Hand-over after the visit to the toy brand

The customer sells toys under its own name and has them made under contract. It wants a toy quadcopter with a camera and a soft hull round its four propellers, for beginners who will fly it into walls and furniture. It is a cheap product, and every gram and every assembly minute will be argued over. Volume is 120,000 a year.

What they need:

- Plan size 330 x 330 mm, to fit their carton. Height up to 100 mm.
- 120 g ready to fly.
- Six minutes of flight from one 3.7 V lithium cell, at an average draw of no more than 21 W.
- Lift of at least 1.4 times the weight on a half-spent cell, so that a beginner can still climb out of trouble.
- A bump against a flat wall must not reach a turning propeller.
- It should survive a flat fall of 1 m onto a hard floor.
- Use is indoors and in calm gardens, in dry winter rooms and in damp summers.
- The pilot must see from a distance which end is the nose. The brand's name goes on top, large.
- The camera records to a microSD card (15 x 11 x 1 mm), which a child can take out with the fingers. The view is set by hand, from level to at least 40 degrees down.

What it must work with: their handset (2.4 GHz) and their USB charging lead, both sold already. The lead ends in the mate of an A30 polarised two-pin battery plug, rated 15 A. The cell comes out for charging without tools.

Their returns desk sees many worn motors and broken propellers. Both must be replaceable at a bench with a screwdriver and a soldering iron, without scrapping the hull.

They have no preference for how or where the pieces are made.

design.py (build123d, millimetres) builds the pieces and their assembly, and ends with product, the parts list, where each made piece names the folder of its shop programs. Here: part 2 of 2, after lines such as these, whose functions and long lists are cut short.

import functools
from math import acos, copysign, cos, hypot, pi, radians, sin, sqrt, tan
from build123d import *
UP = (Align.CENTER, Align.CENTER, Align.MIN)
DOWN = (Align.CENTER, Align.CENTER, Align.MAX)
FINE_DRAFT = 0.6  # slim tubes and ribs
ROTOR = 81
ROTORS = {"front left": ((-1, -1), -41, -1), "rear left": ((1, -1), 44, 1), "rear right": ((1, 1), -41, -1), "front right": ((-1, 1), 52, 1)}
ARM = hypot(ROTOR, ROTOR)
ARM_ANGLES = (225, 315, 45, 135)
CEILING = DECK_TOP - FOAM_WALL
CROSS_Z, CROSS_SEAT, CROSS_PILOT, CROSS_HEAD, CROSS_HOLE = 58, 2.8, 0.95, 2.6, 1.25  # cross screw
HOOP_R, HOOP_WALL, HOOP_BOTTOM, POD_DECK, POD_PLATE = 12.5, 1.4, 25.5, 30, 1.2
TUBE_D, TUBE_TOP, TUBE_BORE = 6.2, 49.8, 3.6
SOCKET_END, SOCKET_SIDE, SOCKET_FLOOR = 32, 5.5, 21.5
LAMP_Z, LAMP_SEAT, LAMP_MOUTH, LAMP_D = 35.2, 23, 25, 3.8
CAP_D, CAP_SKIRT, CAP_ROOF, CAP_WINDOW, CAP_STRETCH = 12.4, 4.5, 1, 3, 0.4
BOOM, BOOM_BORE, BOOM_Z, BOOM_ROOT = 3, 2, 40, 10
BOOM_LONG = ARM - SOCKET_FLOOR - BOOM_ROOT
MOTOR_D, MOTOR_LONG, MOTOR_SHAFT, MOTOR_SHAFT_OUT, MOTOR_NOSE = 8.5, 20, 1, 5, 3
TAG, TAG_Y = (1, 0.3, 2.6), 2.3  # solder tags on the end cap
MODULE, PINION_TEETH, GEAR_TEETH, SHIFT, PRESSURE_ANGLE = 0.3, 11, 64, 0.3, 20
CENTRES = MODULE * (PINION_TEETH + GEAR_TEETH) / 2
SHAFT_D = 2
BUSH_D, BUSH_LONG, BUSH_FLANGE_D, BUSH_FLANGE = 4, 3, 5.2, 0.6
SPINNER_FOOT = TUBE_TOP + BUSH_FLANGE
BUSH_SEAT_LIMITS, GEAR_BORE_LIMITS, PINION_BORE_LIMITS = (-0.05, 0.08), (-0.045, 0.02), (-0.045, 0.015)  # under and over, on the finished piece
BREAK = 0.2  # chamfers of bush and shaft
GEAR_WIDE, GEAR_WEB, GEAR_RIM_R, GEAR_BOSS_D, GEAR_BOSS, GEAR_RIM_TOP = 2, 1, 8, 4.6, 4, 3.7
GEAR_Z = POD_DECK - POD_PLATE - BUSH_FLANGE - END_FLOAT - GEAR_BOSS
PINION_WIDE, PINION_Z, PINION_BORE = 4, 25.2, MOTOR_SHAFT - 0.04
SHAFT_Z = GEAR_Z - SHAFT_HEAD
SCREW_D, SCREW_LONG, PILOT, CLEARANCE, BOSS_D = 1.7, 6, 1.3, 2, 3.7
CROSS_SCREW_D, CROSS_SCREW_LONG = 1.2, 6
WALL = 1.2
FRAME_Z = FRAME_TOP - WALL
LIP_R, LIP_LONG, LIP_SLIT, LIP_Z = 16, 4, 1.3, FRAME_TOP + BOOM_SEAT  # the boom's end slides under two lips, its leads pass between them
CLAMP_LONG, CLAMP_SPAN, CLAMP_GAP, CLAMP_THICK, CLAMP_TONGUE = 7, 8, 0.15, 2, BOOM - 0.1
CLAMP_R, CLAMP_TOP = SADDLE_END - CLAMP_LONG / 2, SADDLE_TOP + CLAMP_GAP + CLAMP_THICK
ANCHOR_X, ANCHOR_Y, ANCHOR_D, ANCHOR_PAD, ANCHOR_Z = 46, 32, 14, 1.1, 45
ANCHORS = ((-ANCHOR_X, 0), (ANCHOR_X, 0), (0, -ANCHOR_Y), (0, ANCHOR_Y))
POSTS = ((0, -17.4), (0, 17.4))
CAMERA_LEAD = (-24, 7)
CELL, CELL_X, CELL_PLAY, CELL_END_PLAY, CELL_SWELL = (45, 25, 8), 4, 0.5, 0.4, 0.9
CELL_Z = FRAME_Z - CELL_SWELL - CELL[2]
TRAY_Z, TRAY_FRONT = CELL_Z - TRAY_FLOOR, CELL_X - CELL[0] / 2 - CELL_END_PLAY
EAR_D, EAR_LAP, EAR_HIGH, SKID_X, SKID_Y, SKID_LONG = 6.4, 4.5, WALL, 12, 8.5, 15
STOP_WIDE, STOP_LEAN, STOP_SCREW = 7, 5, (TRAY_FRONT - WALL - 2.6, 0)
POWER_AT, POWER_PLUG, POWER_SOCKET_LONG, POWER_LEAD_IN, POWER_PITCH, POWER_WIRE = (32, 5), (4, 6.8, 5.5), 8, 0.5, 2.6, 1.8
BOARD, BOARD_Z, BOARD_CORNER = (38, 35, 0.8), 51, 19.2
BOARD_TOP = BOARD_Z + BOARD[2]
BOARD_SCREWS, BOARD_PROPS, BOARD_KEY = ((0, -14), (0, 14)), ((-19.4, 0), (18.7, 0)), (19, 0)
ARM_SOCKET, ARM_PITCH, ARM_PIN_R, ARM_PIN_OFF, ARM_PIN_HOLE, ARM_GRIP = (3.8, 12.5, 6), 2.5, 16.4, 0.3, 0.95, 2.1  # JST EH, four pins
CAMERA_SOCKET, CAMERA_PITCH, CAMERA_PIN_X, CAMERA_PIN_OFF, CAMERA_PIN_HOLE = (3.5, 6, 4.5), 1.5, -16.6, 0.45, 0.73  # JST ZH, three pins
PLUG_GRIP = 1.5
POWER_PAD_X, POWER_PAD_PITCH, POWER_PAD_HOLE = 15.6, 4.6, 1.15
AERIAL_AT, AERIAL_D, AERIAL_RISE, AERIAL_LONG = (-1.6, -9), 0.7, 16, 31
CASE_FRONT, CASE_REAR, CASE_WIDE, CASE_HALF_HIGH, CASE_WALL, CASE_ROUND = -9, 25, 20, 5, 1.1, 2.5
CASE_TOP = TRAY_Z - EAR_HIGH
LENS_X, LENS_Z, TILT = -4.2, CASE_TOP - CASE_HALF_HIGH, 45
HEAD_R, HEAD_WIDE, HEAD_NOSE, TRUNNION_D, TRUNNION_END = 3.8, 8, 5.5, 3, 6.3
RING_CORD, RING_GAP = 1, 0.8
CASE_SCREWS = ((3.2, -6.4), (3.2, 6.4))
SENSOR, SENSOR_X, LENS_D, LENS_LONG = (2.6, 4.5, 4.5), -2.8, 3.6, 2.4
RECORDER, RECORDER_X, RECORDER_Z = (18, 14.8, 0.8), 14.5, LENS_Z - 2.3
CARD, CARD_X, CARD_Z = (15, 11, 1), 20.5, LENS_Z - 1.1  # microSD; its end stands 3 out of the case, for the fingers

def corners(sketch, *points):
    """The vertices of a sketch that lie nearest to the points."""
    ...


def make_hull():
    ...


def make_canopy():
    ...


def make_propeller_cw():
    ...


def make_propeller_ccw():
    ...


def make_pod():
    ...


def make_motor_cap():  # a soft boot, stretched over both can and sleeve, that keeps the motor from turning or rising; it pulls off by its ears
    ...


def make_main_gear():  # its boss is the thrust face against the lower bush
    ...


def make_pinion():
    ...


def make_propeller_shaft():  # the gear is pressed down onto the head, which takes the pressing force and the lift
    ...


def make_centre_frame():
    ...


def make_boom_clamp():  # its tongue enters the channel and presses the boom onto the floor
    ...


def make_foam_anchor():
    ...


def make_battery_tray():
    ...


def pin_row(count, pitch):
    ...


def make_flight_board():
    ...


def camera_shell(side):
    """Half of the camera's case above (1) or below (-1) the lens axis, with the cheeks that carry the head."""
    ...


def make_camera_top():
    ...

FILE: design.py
def make_camera_bottom():
    deep = CASE_HALF_HIGH - CASE_WALL
    stop = LENS_X + (HEAD_R - 0.02 - deep * cos(radians(TILT))) / sin(radians(TILT))
    with BuildPart() as bottom:
        add(camera_shell(-1))
        # window that the head swings through; its rear edge is the stop
        with Locations((stop, 0, -deep)):
            Box(CASE_WIDE, HEAD_WIDE + 1, CASE_WALL, align=(Align.MAX, Align.CENTER, Align.MAX), mode=Mode.SUBTRACT)
        with Locations((CASE_REAR, 0, 0)):
            Box(2 * CASE_WALL + 1, CARD[1] + 0.6, LENS_Z - CARD_Z + 0.3, align=DOWN, mode=Mode.SUBTRACT)
        # ledges of the recorder, tabs that locate the top
        with Locations((RECORDER_X, 0, -deep)):
            with GridLocations(RECORDER[0] - 3, 0, 2, 1):
                Box(WALL, RECORDER[1], RECORDER_Z - LENS_Z + deep, align=UP)
        tabs = [Pos(x, side * (CASE_WIDE / 2 - CASE_WALL - 0.62)) for x in (-4, RECORDER_X) for side in (-1, 1)]
        with BuildSketch(Plane.XY.offset(-deep)):
            with Locations(*tabs):
                Rectangle(4, 1.5)
        extrude(amount=deep, taper=FINE_DRAFT)
        with Locations(*tabs):
            Box(3.8, 1.1, 1.2, align=UP)
        with Locations(*CASE_SCREWS):
            Hole(CLEARANCE / 2, CASE_HALF_HIGH)
    return bottom.part


def make_lens_head():
    with BuildPart() as head:
        with BuildSketch(Plane.YZ):
            Rectangle(HEAD_WIDE, 2 * HEAD_R)
        extrude(amount=-HEAD_NOSE, taper=FINE_DRAFT)
        with BuildSketch(Plane.XZ):
            Circle(HEAD_R)
            Rectangle(HEAD_R - 2, 2 * HEAD_R, align=(Align.MIN, Align.CENTER), mode=Mode.INTERSECT)
        extrude(amount=HEAD_WIDE / 2, both=True)
        with Locations(Plane.XZ):
            Cylinder(TRUNNION_D / 2, 2 * TRUNNION_END)
        chamfer([e for e in head.edges() if abs(e.center().Y) > TRUNNION_END - 0.01], 0.3)
        with BuildSketch(Plane.YZ.offset(SENSOR_X)):
            Rectangle(SENSOR[1] + 0.04, SENSOR[2] + 0.04)
        extrude(amount=2 * HEAD_R, taper=-FINE_DRAFT, mode=Mode.SUBTRACT)
        with Locations(Plane.YZ):
            Hole(LENS_D / 2 + 0.1)
    return head.part


# Bought parts


def make_boom():
    with BuildPart() as boom:
        with BuildSketch(Plane.YZ):
            Rectangle(BOOM, BOOM)
            Rectangle(BOOM_BORE, BOOM_BORE, mode=Mode.SUBTRACT)
        extrude(amount=BOOM_LONG)
    return boom.part


def make_bush():
    with BuildPart() as bush:
        Cylinder(BUSH_FLANGE_D / 2, BUSH_FLANGE, align=UP)
        Cylinder(BUSH_D / 2, BUSH_LONG, align=UP)
        Hole(SHAFT_D / 2)
        rims = bush.edges().filter_by(GeomType.CIRCLE).group_by(Axis.Z)
        chamfer(rims[0] + rims[-1], BREAK)
    return bush.part


def make_motor():
    with BuildPart() as can:
        Cylinder(MOTOR_D / 2, MOTOR_LONG, align=DOWN)
        fillet(can.edges().sort_by(Axis.Z)[-1], 0.4)
        Cylinder(MOTOR_NOSE / 2, 0.5, align=UP)
        with Locations((0, 0, -MOTOR_LONG)):
            Cylinder(MOTOR_D / 2 - 0.5, 0.4, align=UP, mode=Mode.SUBTRACT)
        with Locations(*[(0, side * TAG_Y, 0.4 - MOTOR_LONG) for side in (-1, 1)]):
            Box(*TAG, align=DOWN)
        with Locations((0, 0, 0.5)):
            Cylinder(MOTOR_SHAFT / 2 + 0.03, MOTOR_LONG - 1.5, align=DOWN, mode=Mode.SUBTRACT)
    return can.part


def make_motor_shaft():
    with BuildPart() as shaft:
        with Locations((0, 0, MOTOR_SHAFT_OUT)):
            Cylinder(MOTOR_SHAFT / 2, MOTOR_SHAFT_OUT + MOTOR_LONG - 3, align=DOWN)
        chamfer(shaft.edges().sort_by(Axis.Z)[-1], 0.1)
    return shaft.part


def make_screw(d=SCREW_D, long=SCREW_LONG):
    with BuildPart() as screw:
        with BuildSketch(Plane.XZ) as section:
            rim = (0.95 * d, 0.83 * d)
            Polygon((0, -long), (0.1 * d, -long), (d / 2, 0.8 * d - long), (d / 2, 0), (rim[0], 0), rim, (0, rim[1]), align=None)
            fillet(corners(section.sketch_local, rim), 0.4 * d)
        revolve(axis=Axis.Z)
        with BuildSketch(Plane.XY.offset(rim[1])):
            Rectangle(d, 0.22 * d)
            Rectangle(0.22 * d, d)
        extrude(amount=-0.45 * d, mode=Mode.SUBTRACT)
    return screw.part


def make_lamp():
    with BuildPart() as lamp:
        Cylinder(1.5, 5.2, align=UP)
        fillet(lamp.edges().sort_by(Axis.Z)[-1], 1.4)
        Cylinder(LAMP_D / 2, 1, align=UP)
        with GridLocations(2.5, 0, 2, 1):
            Box(0.5, 0.5, 4, align=DOWN)
    return lamp.part


def make_cell():
    with BuildPart() as cell:
        Box(*CELL, align=UP)
        fillet(cell.edges().filter_by(Axis.X), 1.5)
    return cell.part


def plug_nose(size, tight=0.0):
    """The part of a keyed plug that enters its socket."""
    with BuildSketch() as nose:
        Rectangle(size[0] - 1.2 + tight, size[1] - 1.2 + tight)
        with Locations((size[0] / 2 - 0.6, 0)):
            Rectangle(0.6, 1)
    return nose.sketch


def make_socket(size, pins=0, pitch=0, offset=0):
    nose = plug_nose(size)
    with BuildPart() as socket:
        Box(*size, align=UP)
        extrude(Pos(Z=size[2]) * nose, -0.7 * size[2], mode=Mode.SUBTRACT)
        for y in pin_row(pins, pitch):
            with Locations((offset, y)):
                Cylinder(0.3, 3, align=DOWN)
    return socket.part


def make_plug(size, grip):
    nose = plug_nose(size, 0.03)
    with BuildPart() as plug:
        Box(*size[:2], grip, align=UP)
        extrude(nose, -0.7 * size[2])
    return plug.part


def make_aerial():
    bend = 3
    reach = AERIAL_LONG - AERIAL_RISE + (2 - pi / 2) * bend
    with BuildPart() as aerial:
        with BuildLine():
            FilletPolyline((0, 0, -1.5), (0, 0, AERIAL_RISE), (0, reach, AERIAL_RISE), radius=bend)
        with BuildSketch(Plane.XY.offset(-1.5)):
            Circle(AERIAL_D / 2)
        sweep()
    return aerial.part


def make_lens_module():  # looks along z
    with BuildPart() as module:
        Box(*reversed(SENSOR), align=DOWN)
        Cylinder(LENS_D / 2, LENS_LONG, align=UP)
        with Locations((0, 0, LENS_LONG)):
            Cone(0.6, 1.3, 0.5, align=DOWN, mode=Mode.SUBTRACT)
    return module.part


def make_recorder():
    with BuildPart() as recorder:
        Box(*RECORDER, align=UP)
        Box(8, 8, 1, align=DOWN)
        with Locations((RECORDER[0] / 2, 0, RECORDER[2])):
            Box(14, CARD[1] + 1.4, 1.8, align=(Align.MAX, Align.CENTER, Align.MIN))
        with Locations((CARD_X - RECORDER_X, 0, CARD_Z - RECORDER_Z)):
            Box(*CARD[:2], CARD[2] - 0.03, align=UP, mode=Mode.SUBTRACT)
    return recorder.part


def make_card():
    with BuildPart() as card:
        Box(*CARD, align=UP)
        fillet(card.edges().filter_by(Axis.Z), 0.8)
    return card.part


def make_friction_ring():
    with BuildPart() as ring:
        Torus((TRUNNION_D + RING_CORD) / 2, RING_CORD / 2)
    return ring.part


if __name__ == "__main__":
    FLIP = Rot(180, 0, 0)
    arms = [Rot(0, 0, angle) for angle in ARM_ANGLES]
    pods = [arm * Location((ARM, 0, 0), (0, 0, 180)) for arm in arms]
    rotors = [Location((x * ROTOR, y * ROTOR, 0), (0, 0, angle)) for (x, y), angle, _ in ROTORS.values()]
    turns = [turn for *_, turn in ROTORS.values()]
    motors = [p * Pos(CENTRES, 0, POD_DECK) * Rot(180, 0, 0) for p in pods]
    sockets = [arm * Pos(ARM_PIN_R - ARM_PIN_OFF, 0, BOARD_TOP) for arm in arms]
    camera_socket = Pos(CAMERA_PIN_X + CAMERA_PIN_OFF, 0, BOARD_TOP) * Rot(0, 0, 180)
    power_socket = Pos(*POWER_AT, FRAME_Z + POWER_SOCKET_LONG) * FLIP
    power_size = (*POWER_PLUG[:2], POWER_SOCKET_LONG)
    lens = Pos(LENS_X, 0, LENS_Z)
    cw, ccw, pod, cap, boom, bush = make_propeller_cw(), make_propeller_ccw(), make_pod(), make_motor_cap(), make_boom(), make_bush()
    gear, pinion, shaft, clamp, anchor = make_main_gear(), make_pinion(), make_propeller_shaft(), make_boom_clamp(), make_foam_anchor()
    motor, motor_shaft, lamp, ring = make_motor(), make_motor_shaft(), make_lamp(), make_friction_ring()
    screw, cross_screw = make_screw(), make_screw(CROSS_SCREW_D, CROSS_SCREW_LONG)
    arm_socket, arm_plug = make_socket(ARM_SOCKET, 4, ARM_PITCH, ARM_PIN_OFF), make_plug(ARM_SOCKET, ARM_GRIP)

    assembly = Compound(children=[
        Location() * make_centre_frame(),  # Centre frame-1
        Location() * make_hull(),  # Hull-1
        Location() * make_canopy(),  # Canopy-1
        *[Pos(x, y, ANCHOR_Z) * anchor for x, y in ANCHORS],  # Foam anchor
        *[Pos(x, y, ANCHOR_Z - WALL) * FLIP * screw for x, y in ANCHORS],  # Anchor screw
        *[p * Pos(SOCKET_FLOOR, 0, BOOM_Z) * boom for p in pods],  # Boom
        *[arm * Pos(CLAMP_R, 0, CLAMP_TOP) * clamp for arm in arms],  # Boom clamp
        *[arm * Pos(CLAMP_R, y, CLAMP_TOP) * screw for arm in arms for y in pin_row(2, CLAMP_SPAN)],  # Clamp screw
        *[p * pod for p in pods],  # Motor pod
        *[p * seat * bush for p in pods for seat in (Pos(Z=POD_DECK - POD_PLATE - BUSH_FLANGE), Pos(Z=SPINNER_FOOT) * FLIP)],  # Bush
        *[m * motor for m in motors],  # Motor
        *[m * motor_shaft for m in motors],  # Motor shaft
        *[p * Pos(CENTRES, 0, PINION_Z) * pinion for p in pods],  # Pinion
        *[p * Pos(CENTRES, 0, POD_DECK + MOTOR_LONG) * cap for p in pods],  # Motor cap
        *[p * Plane((LAMP_SEAT, 0, LAMP_Z), (0, 1, 0), (1, 0, 0)).location * lamp for p in pods],  # Lamp
        *[r * Pos(Z=SHAFT_Z) * shaft for r in rotors],  # Propeller shaft
        *[p * Pos(Z=GEAR_Z) * gear for p in pods],  # Main gear
        rotors[0] * cw,  # Orange propeller CW-1
        rotors[1] * ccw,  # Black propeller CCW-1
        rotors[2] * cw,  # Black propeller CW-1
        rotors[3] * ccw,  # Orange propeller CCW-1
        *[r * Pos(0, -turn * CROSS_SEAT, CROSS_Z) * Rot(90 * turn, 0, 0) * cross_screw for r, turn in zip(rotors, turns)],  # Propeller screw
        Pos(Z=BOARD_Z) * make_flight_board(),  # Flight board-1
        *[Pos(x, y, BOARD_TOP) * screw for x, y in BOARD_SCREWS],  # Board screw
        *[at * arm_socket for at in sockets],  # Arm socket
        *[at * Pos(Z=ARM_SOCKET[2]) * arm_plug for at in sockets],  # Arm plug
        camera_socket * make_socket(CAMERA_SOCKET, 3, CAMERA_PITCH, CAMERA_PIN_OFF),  # Camera socket-1
        camera_socket * Pos(Z=CAMERA_SOCKET[2]) * make_plug(CAMERA_SOCKET, PLUG_GRIP),  # Camera plug-1
        Pos(*AERIAL_AT, BOARD_TOP) * make_aerial(),  # Aerial-1
        power_socket * make_socket(power_size),  # Battery socket-1
        power_socket * Pos(Z=POWER_SOCKET_LONG) * make_plug(power_size, POWER_PLUG[2]),  # Battery plug-1
        Location() * make_battery_tray(),  # Battery tray-1
        *[Pos(*at) * FLIP * screw for at in ((*STOP_SCREW, FRAME_Z - WALL), *((x, y, CASE_TOP - CASE_WALL) for x, y in POSTS))],  # Tray screw
        Pos(CELL_X, 0, CELL_Z) * make_cell(),  # Battery-1
        Pos(Z=LENS_Z) * make_camera_top(),  # Camera top-1
        Pos(Z=LENS_Z) * make_camera_bottom(),  # Camera bottom-1
        *[Pos(x, y, LENS_Z - CASE_HALF_HIGH) * FLIP * screw for x, y in CASE_SCREWS],  # Camera screw
        lens * make_lens_head(),  # Lens head-1
        lens * Pos(X=SENSOR_X) * Rot(0, -90, 0) * make_lens_module(),  # Lens module-1
        *[lens * Pos(0, y, 0) * Rot(90, 0, 0) * ring for y in pin_row(2, HEAD_WIDE + RING_GAP)],  # Friction ring
        Pos(RECORDER_X, 0, RECORDER_Z) * make_recorder(),  # Recorder-1
        Pos(CARD_X, 0, CARD_Z) * make_card(),  # Memory card-1
    ])

    def made(folder, material, finish):
        return {"folder": folder, "material": material, "finish": finish}

    def bought(name, material, finish, grams):
        return {"bought": name, "material": material, "finish": finish, "grams": grams}

    def copies(name, count=4):
        return [f"{name}-{k + 1}" for k in range(count)]

    def put(names, way=None, travel=30):
        return {"put": [names] if isinstance(names, str) else names, **({"from": list(way), "travel": travel} if way else {})}

    def cable(d, finish, way, place=Location()):
        """A lead on the airframe through points (x, y, z, direction)."""
        turn = Rot(*place.orientation)
        return {"d": d, "finish": finish, "through": [["airframe", list((place * Pos(*p[:3])).position), list((turn * Pos(*p[3])).position)] for p in way]}

    ABOVE, BELOW, FORE, AFT = (0, 0, 1), (0, 0, -1), (-1, 0, 0), (1, 0, 0)
    PROPELLERS = ["Orange propeller CW-1", "Black propeller CCW-1", "Black propeller CW-1", "Orange propeller CCW-1"]
    ORANGE, BLACK = "#f58c1e plastic", "#1c1a1b plastic"
    MOTOR = "coreless motor 8.5 x 20, shaft 1, 3.7 V, 46000 rpm, reversible, with solder tags"
    RATIO = GEAR_TEETH / PINION_TEETH

    def root_way(y, z, bend, pin, spread=1):
        """From the boom's root back over the lips, up beside the board and down into the plug, in the pod's frame."""
        root, plug, top = ARM - BOOM_ROOT + 0.3, ARM - ARM_PIN_R + ARM_PIN_OFF, BOARD_TOP + ARM_SOCKET[2] + ARM_GRIP
        riser, over = ARM - BOARD_CORNER - 3.2 + spread * (BOOM_Z - z), BOOM_Z + 2 * bend + (BOOM_Z - z)
        rise = (plug - riser) / 2
        return [(root, y, z, AFT), (root + (over - z) / 2, y, (z + over) / 2, ABOVE), (root, y, over, FORE), (riser + bend, y, over, FORE), (riser, y, over + bend, ABOVE),
                (riser, y, BOARD_TOP + 2, ABOVE), (riser, pin, top + 0.5, ABOVE), (riser + rise, pin, top + 0.5 + rise, AFT), (plug, pin, top + 0.5, BELOW), (plug, pin, top, BELOW)]

    def motor_lead(pole, turn):
        """To the plus pin (pole -1) or the switched one. The marked tag lies at -y; an anticlockwise rotor's pair crosses before the plug."""
        side = -turn * pole
        y, z, tag, bend = side * 0.42, BOOM_Z + side * 0.42, POD_DECK + MOTOR_LONG + TAG[2] - 0.4, 3.2
        drop, well = CENTRES + CAP_D / 2 + 1.8, SOCKET_FLOOR - bend
        return [(CENTRES, side * TAG_Y, tag, AFT), (drop - bend, side * 1.3, tag, AFT), (drop, side * 0.8, tag - bend, BELOW), (well, side * 0.55, z + bend, BELOW),
                (SOCKET_FLOOR, y, z, AFT), *root_way(y, z, 3.5, pole * ARM_PITCH / 2, 1 if side == pole else 1.2)]

    def lamp_lead(side):
        y, z = side * 0.66, BOOM_Z - side * 0.66
        return [(LAMP_SEAT - 3.4, side * 1.25, LAMP_Z, FORE), (17.3, side * 1.35, (LAMP_Z + z) / 2, ABOVE), (LAMP_SEAT - 3.2, y, z, AFT), (SOCKET_FLOOR, y, z, AFT),
                *root_way(y, z, 3.5, side * 1.5 * ARM_PITCH)]

    def cell_lead(side):
        (x, y), z, bend = POWER_AT, CELL_Z + CELL[2] / 2, 5.6
        plug, start, pole = FRAME_Z - POWER_PLUG[2], side * POWER_PITCH / 2 - y, y + side * POWER_PITCH / 2
        return [(CELL_X + CELL[0] / 2, start, z, AFT), (x + bend, start, z, AFT), (x + 2 * bend, start + y / 2, z - bend, BELOW),
                (x + bend, pole - y / 2, z - 2 * bend, FORE), (x, pole, z - bend, ABOVE), (x, pole, plug, ABOVE)]

    def pigtail(side):
        x, y, pad = POWER_AT[0], POWER_AT[1] + side * POWER_PITCH / 2, side * POWER_PAD_PITCH / 2
        return [(x, y, FRAME_Z + POWER_SOCKET_LONG, ABOVE), (x, y, CEILING, ABOVE), ((x + POWER_PAD_X) / 2, (y + pad) / 2, CEILING + (x - POWER_PAD_X) / 2, FORE),
                (POWER_PAD_X, pad, CEILING, BELOW), (POWER_PAD_X, pad, BOARD_TOP, BELOW)]

    def camera_lead(k):
        x, y, top, under = CAMERA_PIN_X + CAMERA_PIN_OFF, k * 0.7, BOARD_TOP + CAMERA_SOCKET[2] + PLUG_GRIP, TRAY_Z - EAR_HIGH / 2
        drop, beside = CAMERA_LEAD[0], CAMERA_LEAD[1] + y
        return [(x, k * CAMERA_PITCH, top, ABOVE), ((x + drop) / 2, CAMERA_LEAD[1] / 2 + k, top + 4, (-0.8, 0.6, 0)), (drop, beside, top - 2, BELOW), (drop, beside, under + 2, BELOW),
                (drop + 2, beside, under, AFT), (CASE_FRONT, y, under, AFT), (4, y, under, AFT), (6.5, y, under - 2.5, BELOW), (7, k * CAMERA_PITCH, RECORDER_Z + RECORDER[2], BELOW)]

    def arm_steps(k):
        n, (_, angle, turn) = k + 1, list(ROTORS.values())[k]
        outboard = Vector(cos(radians(ARM_ANGLES[k])), sin(radians(ARM_ANGLES[k])))
        return [
            {"group": f"motor {n}", "steps": [put([f"Motor-{n}", f"Motor shaft-{n}"]), put(f"Pinion-{n}", BELOW, 8)]},
            {"group": f"shaft {n}", "steps": [put(f"Propeller shaft-{n}"), put(f"Main gear-{n}", ABOVE, 42)]},
            # the harness comes crimped in its plug: its tinned ends go through the loose boom, then with it into the pod, and are soldered to lamp and motor
            {"group": f"arm {n}", "steps": [
                put(f"Motor pod-{n}"), put(f"Bush-{2 * n - 1}", BELOW, 35), put(f"Bush-{2 * n}", ABOVE, 8), put(f"Boom-{n}", -outboard, 16), put(f"Lamp-{n}", -outboard, 16),
                put(f"@motor {n}", ABOVE), put(f"Motor cap-{n}", ABOVE, 8), put(f"@shaft {n}", BELOW, 65), put(PROPELLERS[k], ABOVE, 20),
                put(f"Propeller screw-{n}", (turn * sin(radians(angle)), -turn * cos(radians(angle)), 0), 10)]},
            # the arm is laid in its channel from above and slid under the lips, which hold it; its plug passes no hole
            {"put": [f"@arm {n}"], "path": [list(outboard * (LIP_R + LIP_LONG - BOOM_ROOT)), [0, 0, 30]]},
            put(f"Boom clamp-{n}", ABOVE, 15), put([f"Clamp screw-{2 * n - 1}", f"Clamp screw-{2 * n}"], ABOVE, 15)]

    product = {
        "name": "Foam-hull toy quadcopter with camera",
        "yearly": 120000,
        "pieces": {
            "Hull": made("hull", "foam", "#2a2728 foam"),
            "Canopy": made("canopy", "HIPS", "#0c0c0c gloss plastic"),
            "Orange propeller CW": made("propeller_cw", "PP", ORANGE),
            "Black propeller CW": made("propeller_cw", "PP", BLACK),
            "Orange propeller CCW": made("propeller_ccw", "PP", ORANGE),
            "Black propeller CCW": made("propeller_ccw", "PP", BLACK),
            "Motor pod": made("motor_pod", "PA6", BLACK),
            "Motor cap": made("motor_cap", "rubber EPDM", "black rubber"),
            "Main gear": made("main_gear", "acetal (POM)", "white plastic"),
            "Pinion": made("pinion", "PA6", "white plastic"),
            "Propeller shaft": made("propeller_shaft", "stainless steel 304", "stainless steel"),
            "Centre frame": made("centre_frame", "PC/ABS", BLACK),  # yields at least a fifth higher than plain ABS
            "Boom clamp": made("boom_clamp", "ABS", BLACK),
            "Foam anchor": made("foam_anchor", "ABS", BLACK),
            "Battery tray": made("battery_tray", "ABS", BLACK),
            "Flight board": made("flight_board", "FR4", "red plastic"),
            "Camera top": made("camera_top", "ABS", BLACK),
            "Camera bottom": made("camera_bottom", "ABS", BLACK),
            "Lens head": made("lens_head", "ABS", BLACK),
            "Boom": bought(f"pultruded carbon-fibre square tube {BOOM} x {BOOM}, bore {BOOM_BORE} x {BOOM_BORE}, {BOOM_LONG:.0f} long", "carbon fibre", BLACK, 0.64),
            "Bush": bought(f"flanged sintered bush {SHAFT_D} x {BUSH_D} x {BUSH_LONG}, flange {BUSH_FLANGE_D} x {BUSH_FLANGE}", "sintered bronze SINT-A50, oil-soaked", "bronze", 0.22),
            "Motor": bought(MOTOR, "steel, nickel plated", "nickel", 5.47),  # with plus on its marked tag it turns clockwise, seen from the shaft
            "Motor shaft": bought(MOTOR, "stainless steel", "steel", 0.18),
            "Battery": bought("lithium polymer pouch cell 802543, 3.7 V, 0.65 Ah, 25 C, with protection board, 8 x 25 x 45", "foil pouch, lithium polymer", "silver foil", 17),
            "Battery socket": bought("A30 polarised two-pin battery socket, 15 A", "nylon, brass", "red plastic", 0.4),
            "Battery plug": bought("A30 polarised two-pin battery plug, 15 A", "nylon, brass", "red plastic", 0.4),
            "Arm socket": bought("JST EH header B4B-EH-A, 4 pins, 3 A", "nylon, brass", "white plastic", 0.3),
            "Arm plug": bought("JST EH plug EHR-4, 4 pins, 3 A", "nylon, brass", "white plastic", 0.3),
            "Camera socket": bought("JST ZH header B3B-ZR, 3 pins, 1 A", "nylon, brass", "white plastic", 0.1),
            "Camera plug": bought("JST ZH plug ZHR-3, 3 pins, 1 A", "nylon, brass", "white plastic", 0.1),
            "Aerial": bought("wire aerial 31 mm, 2.4 GHz", "copper wire in pvc", "white plastic", 0.05),
            "Lamp": {"bought": "LED 3", "finish": "clear"},
            "Lens module": bought("camera module 0.3 megapixel, 640 x 480, with lens and flat cable", "plastic, glass", "black plastic", 0.2),
            "Recorder": bought("video recorder module with microSD slot, 3.7 V 0.9 W", "FR4", "green plastic", 1.6),
            "Memory card": bought("microSD card", "plastic", "black plastic", 0.25),
            "Friction ring": {"bought": f"ORING {TRUNNION_D}x{RING_CORD}"},
            "Propeller screw": {"bought": f"TAPPING {CROSS_SCREW_D}x{CROSS_SCREW_LONG}"},
            **{f"{use} screw": {"bought": f"TAPPING {SCREW_D}x{SCREW_LONG}"} for use in ("Anchor", "Clamp", "Board", "Tray", "Camera")},
        },
        "bodies": {
            "airframe": ["Centre frame-1"],
            **{f"{name} rotor": [PROPELLERS[k], *(f"{piece}-{k + 1}" for piece in ("Propeller shaft", "Main gear", "Propeller screw"))] for k, name in enumerate(ROTORS)},
            **{f"{name} armature": [f"Motor shaft-{k + 1}", f"Pinion-{k + 1}"] for k, name in enumerate(ROTORS)},
            "lens": ["Lens head-1", "Lens module-1", *copies("Friction ring", 2)],
        },
        "joins": [
            ["Canopy-1", "Hull-1", "glue"],  # double-sided tape
            # plugs and the memory card are held by their sprung contacts and pull out by hand
            *[[f"{a}-{n}", f"{b}-{n}", how] for n in range(1, 5) for a, b, how in (
                ("Boom", "Motor pod", "glue"), ("Motor", "Motor pod", "press"), ("Motor cap", "Motor", "press"), ("Lamp", "Motor pod", "glue"),
                ("Pinion", "Motor shaft", "press"), ("Main gear", "Propeller shaft", "press"), ("Arm plug", "Arm socket", "press"))],
            *[[f"Bush-{k + 1}", f"Motor pod-{k // 2 + 1}", "press"] for k in range(8)],
            *[[name, "Hull-1", "glue"] for name in copies("Foam anchor")],  # hot melt for polypropylene
            *[[name, "Flight board-1", "solder"] for name in (*copies("Arm socket"), "Camera socket-1", "Aerial-1")],
            ["Camera plug-1", "Camera socket-1", "press"],
            ["Battery socket-1", "Centre frame-1", "glue"],
            ["Battery plug-1", "Battery socket-1", "press"],
            ["Battery-1", "Battery tray-1", "snap"],
            ["Lens module-1", "Lens head-1", "glue"],
            ["Recorder-1", "Camera bottom-1", "glue"],
            ["Memory card-1", "Recorder-1", "press"],
        ],
        # The moulded bores of the press fits are gauged with pins.
        "tolerances": {
            "Motor pod": {"features": [{"at": [0, 0, z], "size": BUSH_SEAT_LIMITS} for z in (POD_DECK, TUBE_TOP - POD_PLATE)]},
            "Main gear": {"features": [{"at": [0, 0, GEAR_BOSS / 2], "size": GEAR_BORE_LIMITS}]},
            "Pinion": {"features": [{"at": [0, 0, PINION_WIDE / 2], "size": PINION_BORE_LIMITS}]},
        },
        "joints": [
            *[{"name": f"{name} rotor", "type": "hinge", "on": "airframe", "moves": f"{name} rotor", "at": list((r * Pos(Z=BOOM_Z)).position), "axis": ABOVE} for name, r in zip(ROTORS, rotors)],
            *[{"name": f"{name} motor", "type": "hinge", "on": "airframe", "moves": f"{name} armature", "at": list(m.position), "axis": ABOVE} for name, m in zip(ROTORS, motors)],
            {"name": "camera tilt", "type": "hinge", "on": "airframe", "moves": "lens", "at": [LENS_X, 0, LENS_Z], "axis": [0, -1, 0], "range": [0, TILT], "holds_by": ["Friction ring-1", "Camera bottom-1"]},
        ],
        "stops": [{"joint": "camera tilt", "at": 0, "between": ["Lens head-1", "Camera top-1"]}, {"joint": "camera tilt", "at": TILT, "between": ["Lens head-1", "Camera bottom-1"]}],
        "couples": [{"follows": f"{name} motor", "drive": f"{name} rotor", "ratio": -RATIO, "between": [f"Pinion-{k + 1}", f"Main gear-{k + 1}"]} for k, name in enumerate(ROTORS)],
        # The motor gives 0.77 mN m an ampere over 0.1 A, through 0.45 ohm with leads, fuse and switch, and the mesh passes 91%: 8 mN m at the rotor take 2.1 A, 12 mN m take 3 A.
        "drives": [{"joint": f"{name} rotor", "by": [f"Motor-{k + 1}", f"Motor shaft-{k + 1}"], "rated": 0.008, "peak": 0.012, "speed": 36000} for k, name in enumerate(ROTORS)],
        "balances": True,
        # VBAT: the cell, 3.7 V, 16 A at most, by its 15 A plug and the pigtail (AWG 20, silicone) to J1; 5 A hovering, 8.7 A at full throttle, 12.3 A at the peak. Unplugging it is the switch.
        # Motors 1 to 4: 1.15 A each hovering, 2.1 A at full throttle, from VBAT through F1 to F4, switched by Q1 to Q4, on the middle pins (3 A) of J2 to J5, by the thick pair (AWG 26) in each boom.
        # Red and white are plus. The marked tag takes red at the clockwise rotors (1 and 3) and black at the anticlockwise ones (2 and 4).
        # A step from hover to full throttle takes 3 A for a moment. A blocked rotor takes 6 to 7 A and trips its own resettable fuse (holds 2.6 A, trips at 5 A), in a few seconds.
        # Before that, U1 turns off Q1 to Q4: it reads each motor's current across its switch, and allows over half the standstill current of the set throttle for 0.2 s.
        # A worn motor is unsoldered at its two tags and pushed out of its slit sleeve; the harness stays in the boom.
        # Lamps 1 to 4: 10 mA each from VBAT, switched by Q5, on the outer pins of J2 to J5, by the thin pair in each boom.
        # Camera: 250 mA from VBAT and a trigger from U1, on J6, by three leads under the tray; a flat cable goes on to the lens module.
        "cables": [
            *[cable(1, colour, motor_lead(pole, turn), p) for p, turn in zip(pods, turns) for pole, colour in zip((-1, 1), ("red pvc", "blue pvc") if turn < 0 else ("white pvc", "black pvc"))],
            *[cable(0.6, colour, lamp_lead(side), p) for p in pods for side, colour in ((-1, "red pvc"), (1, "black pvc"))],
            *[cable(POWER_WIRE, colour, way(side)) for way in (cell_lead, pigtail) for side, colour in ((1, "red silicone"), (-1, "black silicone"))],
            *[cable(0.6, colour, camera_lead(k)) for k, colour in ((1, "red pvc"), (0, "black pvc"), (-1, "yellow pvc"))],
            {"d": 0.2, "finish": "orange plastic", "through": [["lens", [LENS_X + SENSOR_X + SENSOR[0], 0, LENS_Z], AFT], ["airframe", [2, 0, LENS_Z + 1.5], AFT],
                                                              ["airframe", [RECORDER_X - RECORDER[0] / 2, 0, RECORDER_Z + RECORDER[2] / 2], AFT]]},
        ],
        "order": [
            put("Centre frame-1"),
            *[step for k in range(4) for step in arm_steps(k)],
            # the pigtail is soldered with the board; its leads slip through the sleeve's slit, and its socket is drawn up into place
            {"group": "board", "steps": [put("Flight board-1"), put([*copies("Arm socket"), "Camera socket-1", "Aerial-1"], ABOVE, 10)]},
            put("@board", ABOVE, 15), put(copies("Board screw", 2), ABOVE, 25), put(copies("Arm plug"), ABOVE, 15), put(copies("Foam anchor"), ABOVE, 15),
            put(copies("Anchor screw"), BELOW, 15), put("Battery socket-1", BELOW, 15), put("Battery tray-1", BELOW, 20), put("Tray screw-1", BELOW, 15),
            {"group": "head", "steps": [put("Lens head-1"), put("Lens module-1", AFT, 12), put("Friction ring-1", (0, -1, 0), 6), put("Friction ring-2", (0, 1, 0), 6)]},
            {"group": "camera", "steps": [put("Camera bottom-1"), put("Recorder-1", ABOVE, 10), put("@head", ABOVE, 10), put("Camera top-1", ABOVE, 15),
                                          put(copies("Camera screw", 2), BELOW, 10), put("Memory card-1", AFT, 18)]},
            put("@camera", BELOW, 20), put(["Tray screw-2", "Tray screw-3"], BELOW, 15), put("Camera plug-1", ABOVE, 15),
            # the frame is the jig of the anchors: the hull is glued onto their pads last
            put("Hull-1", ABOVE, 40), put("Canopy-1", ABOVE),
            put("Battery-1", AFT, 48), put("Battery plug-1", BELOW, 15),
        ],
        "show": [
            {"move": {f"{name} rotor": 360 * turn for name, turn in zip(ROTORS, turns)}, "seconds": 1.5},
            {"light": True, "seconds": 0.5},
            {"move": {**{f"{name} rotor": 1440 * turn for name, turn in zip(ROTORS, turns)}, "camera tilt": TILT}, "seconds": 2, "steady": True},
            {"move": {**{f"{name} rotor": 2880 * turn for name, turn in zip(ROTORS, turns)}, "camera tilt": 0}, "seconds": 2, "steady": True},
        ],
        "spec": {"size": [330, 330, None], "grams": 120, "volts": 3.7, "watts": 21, "run_hours": 0.1},
    }
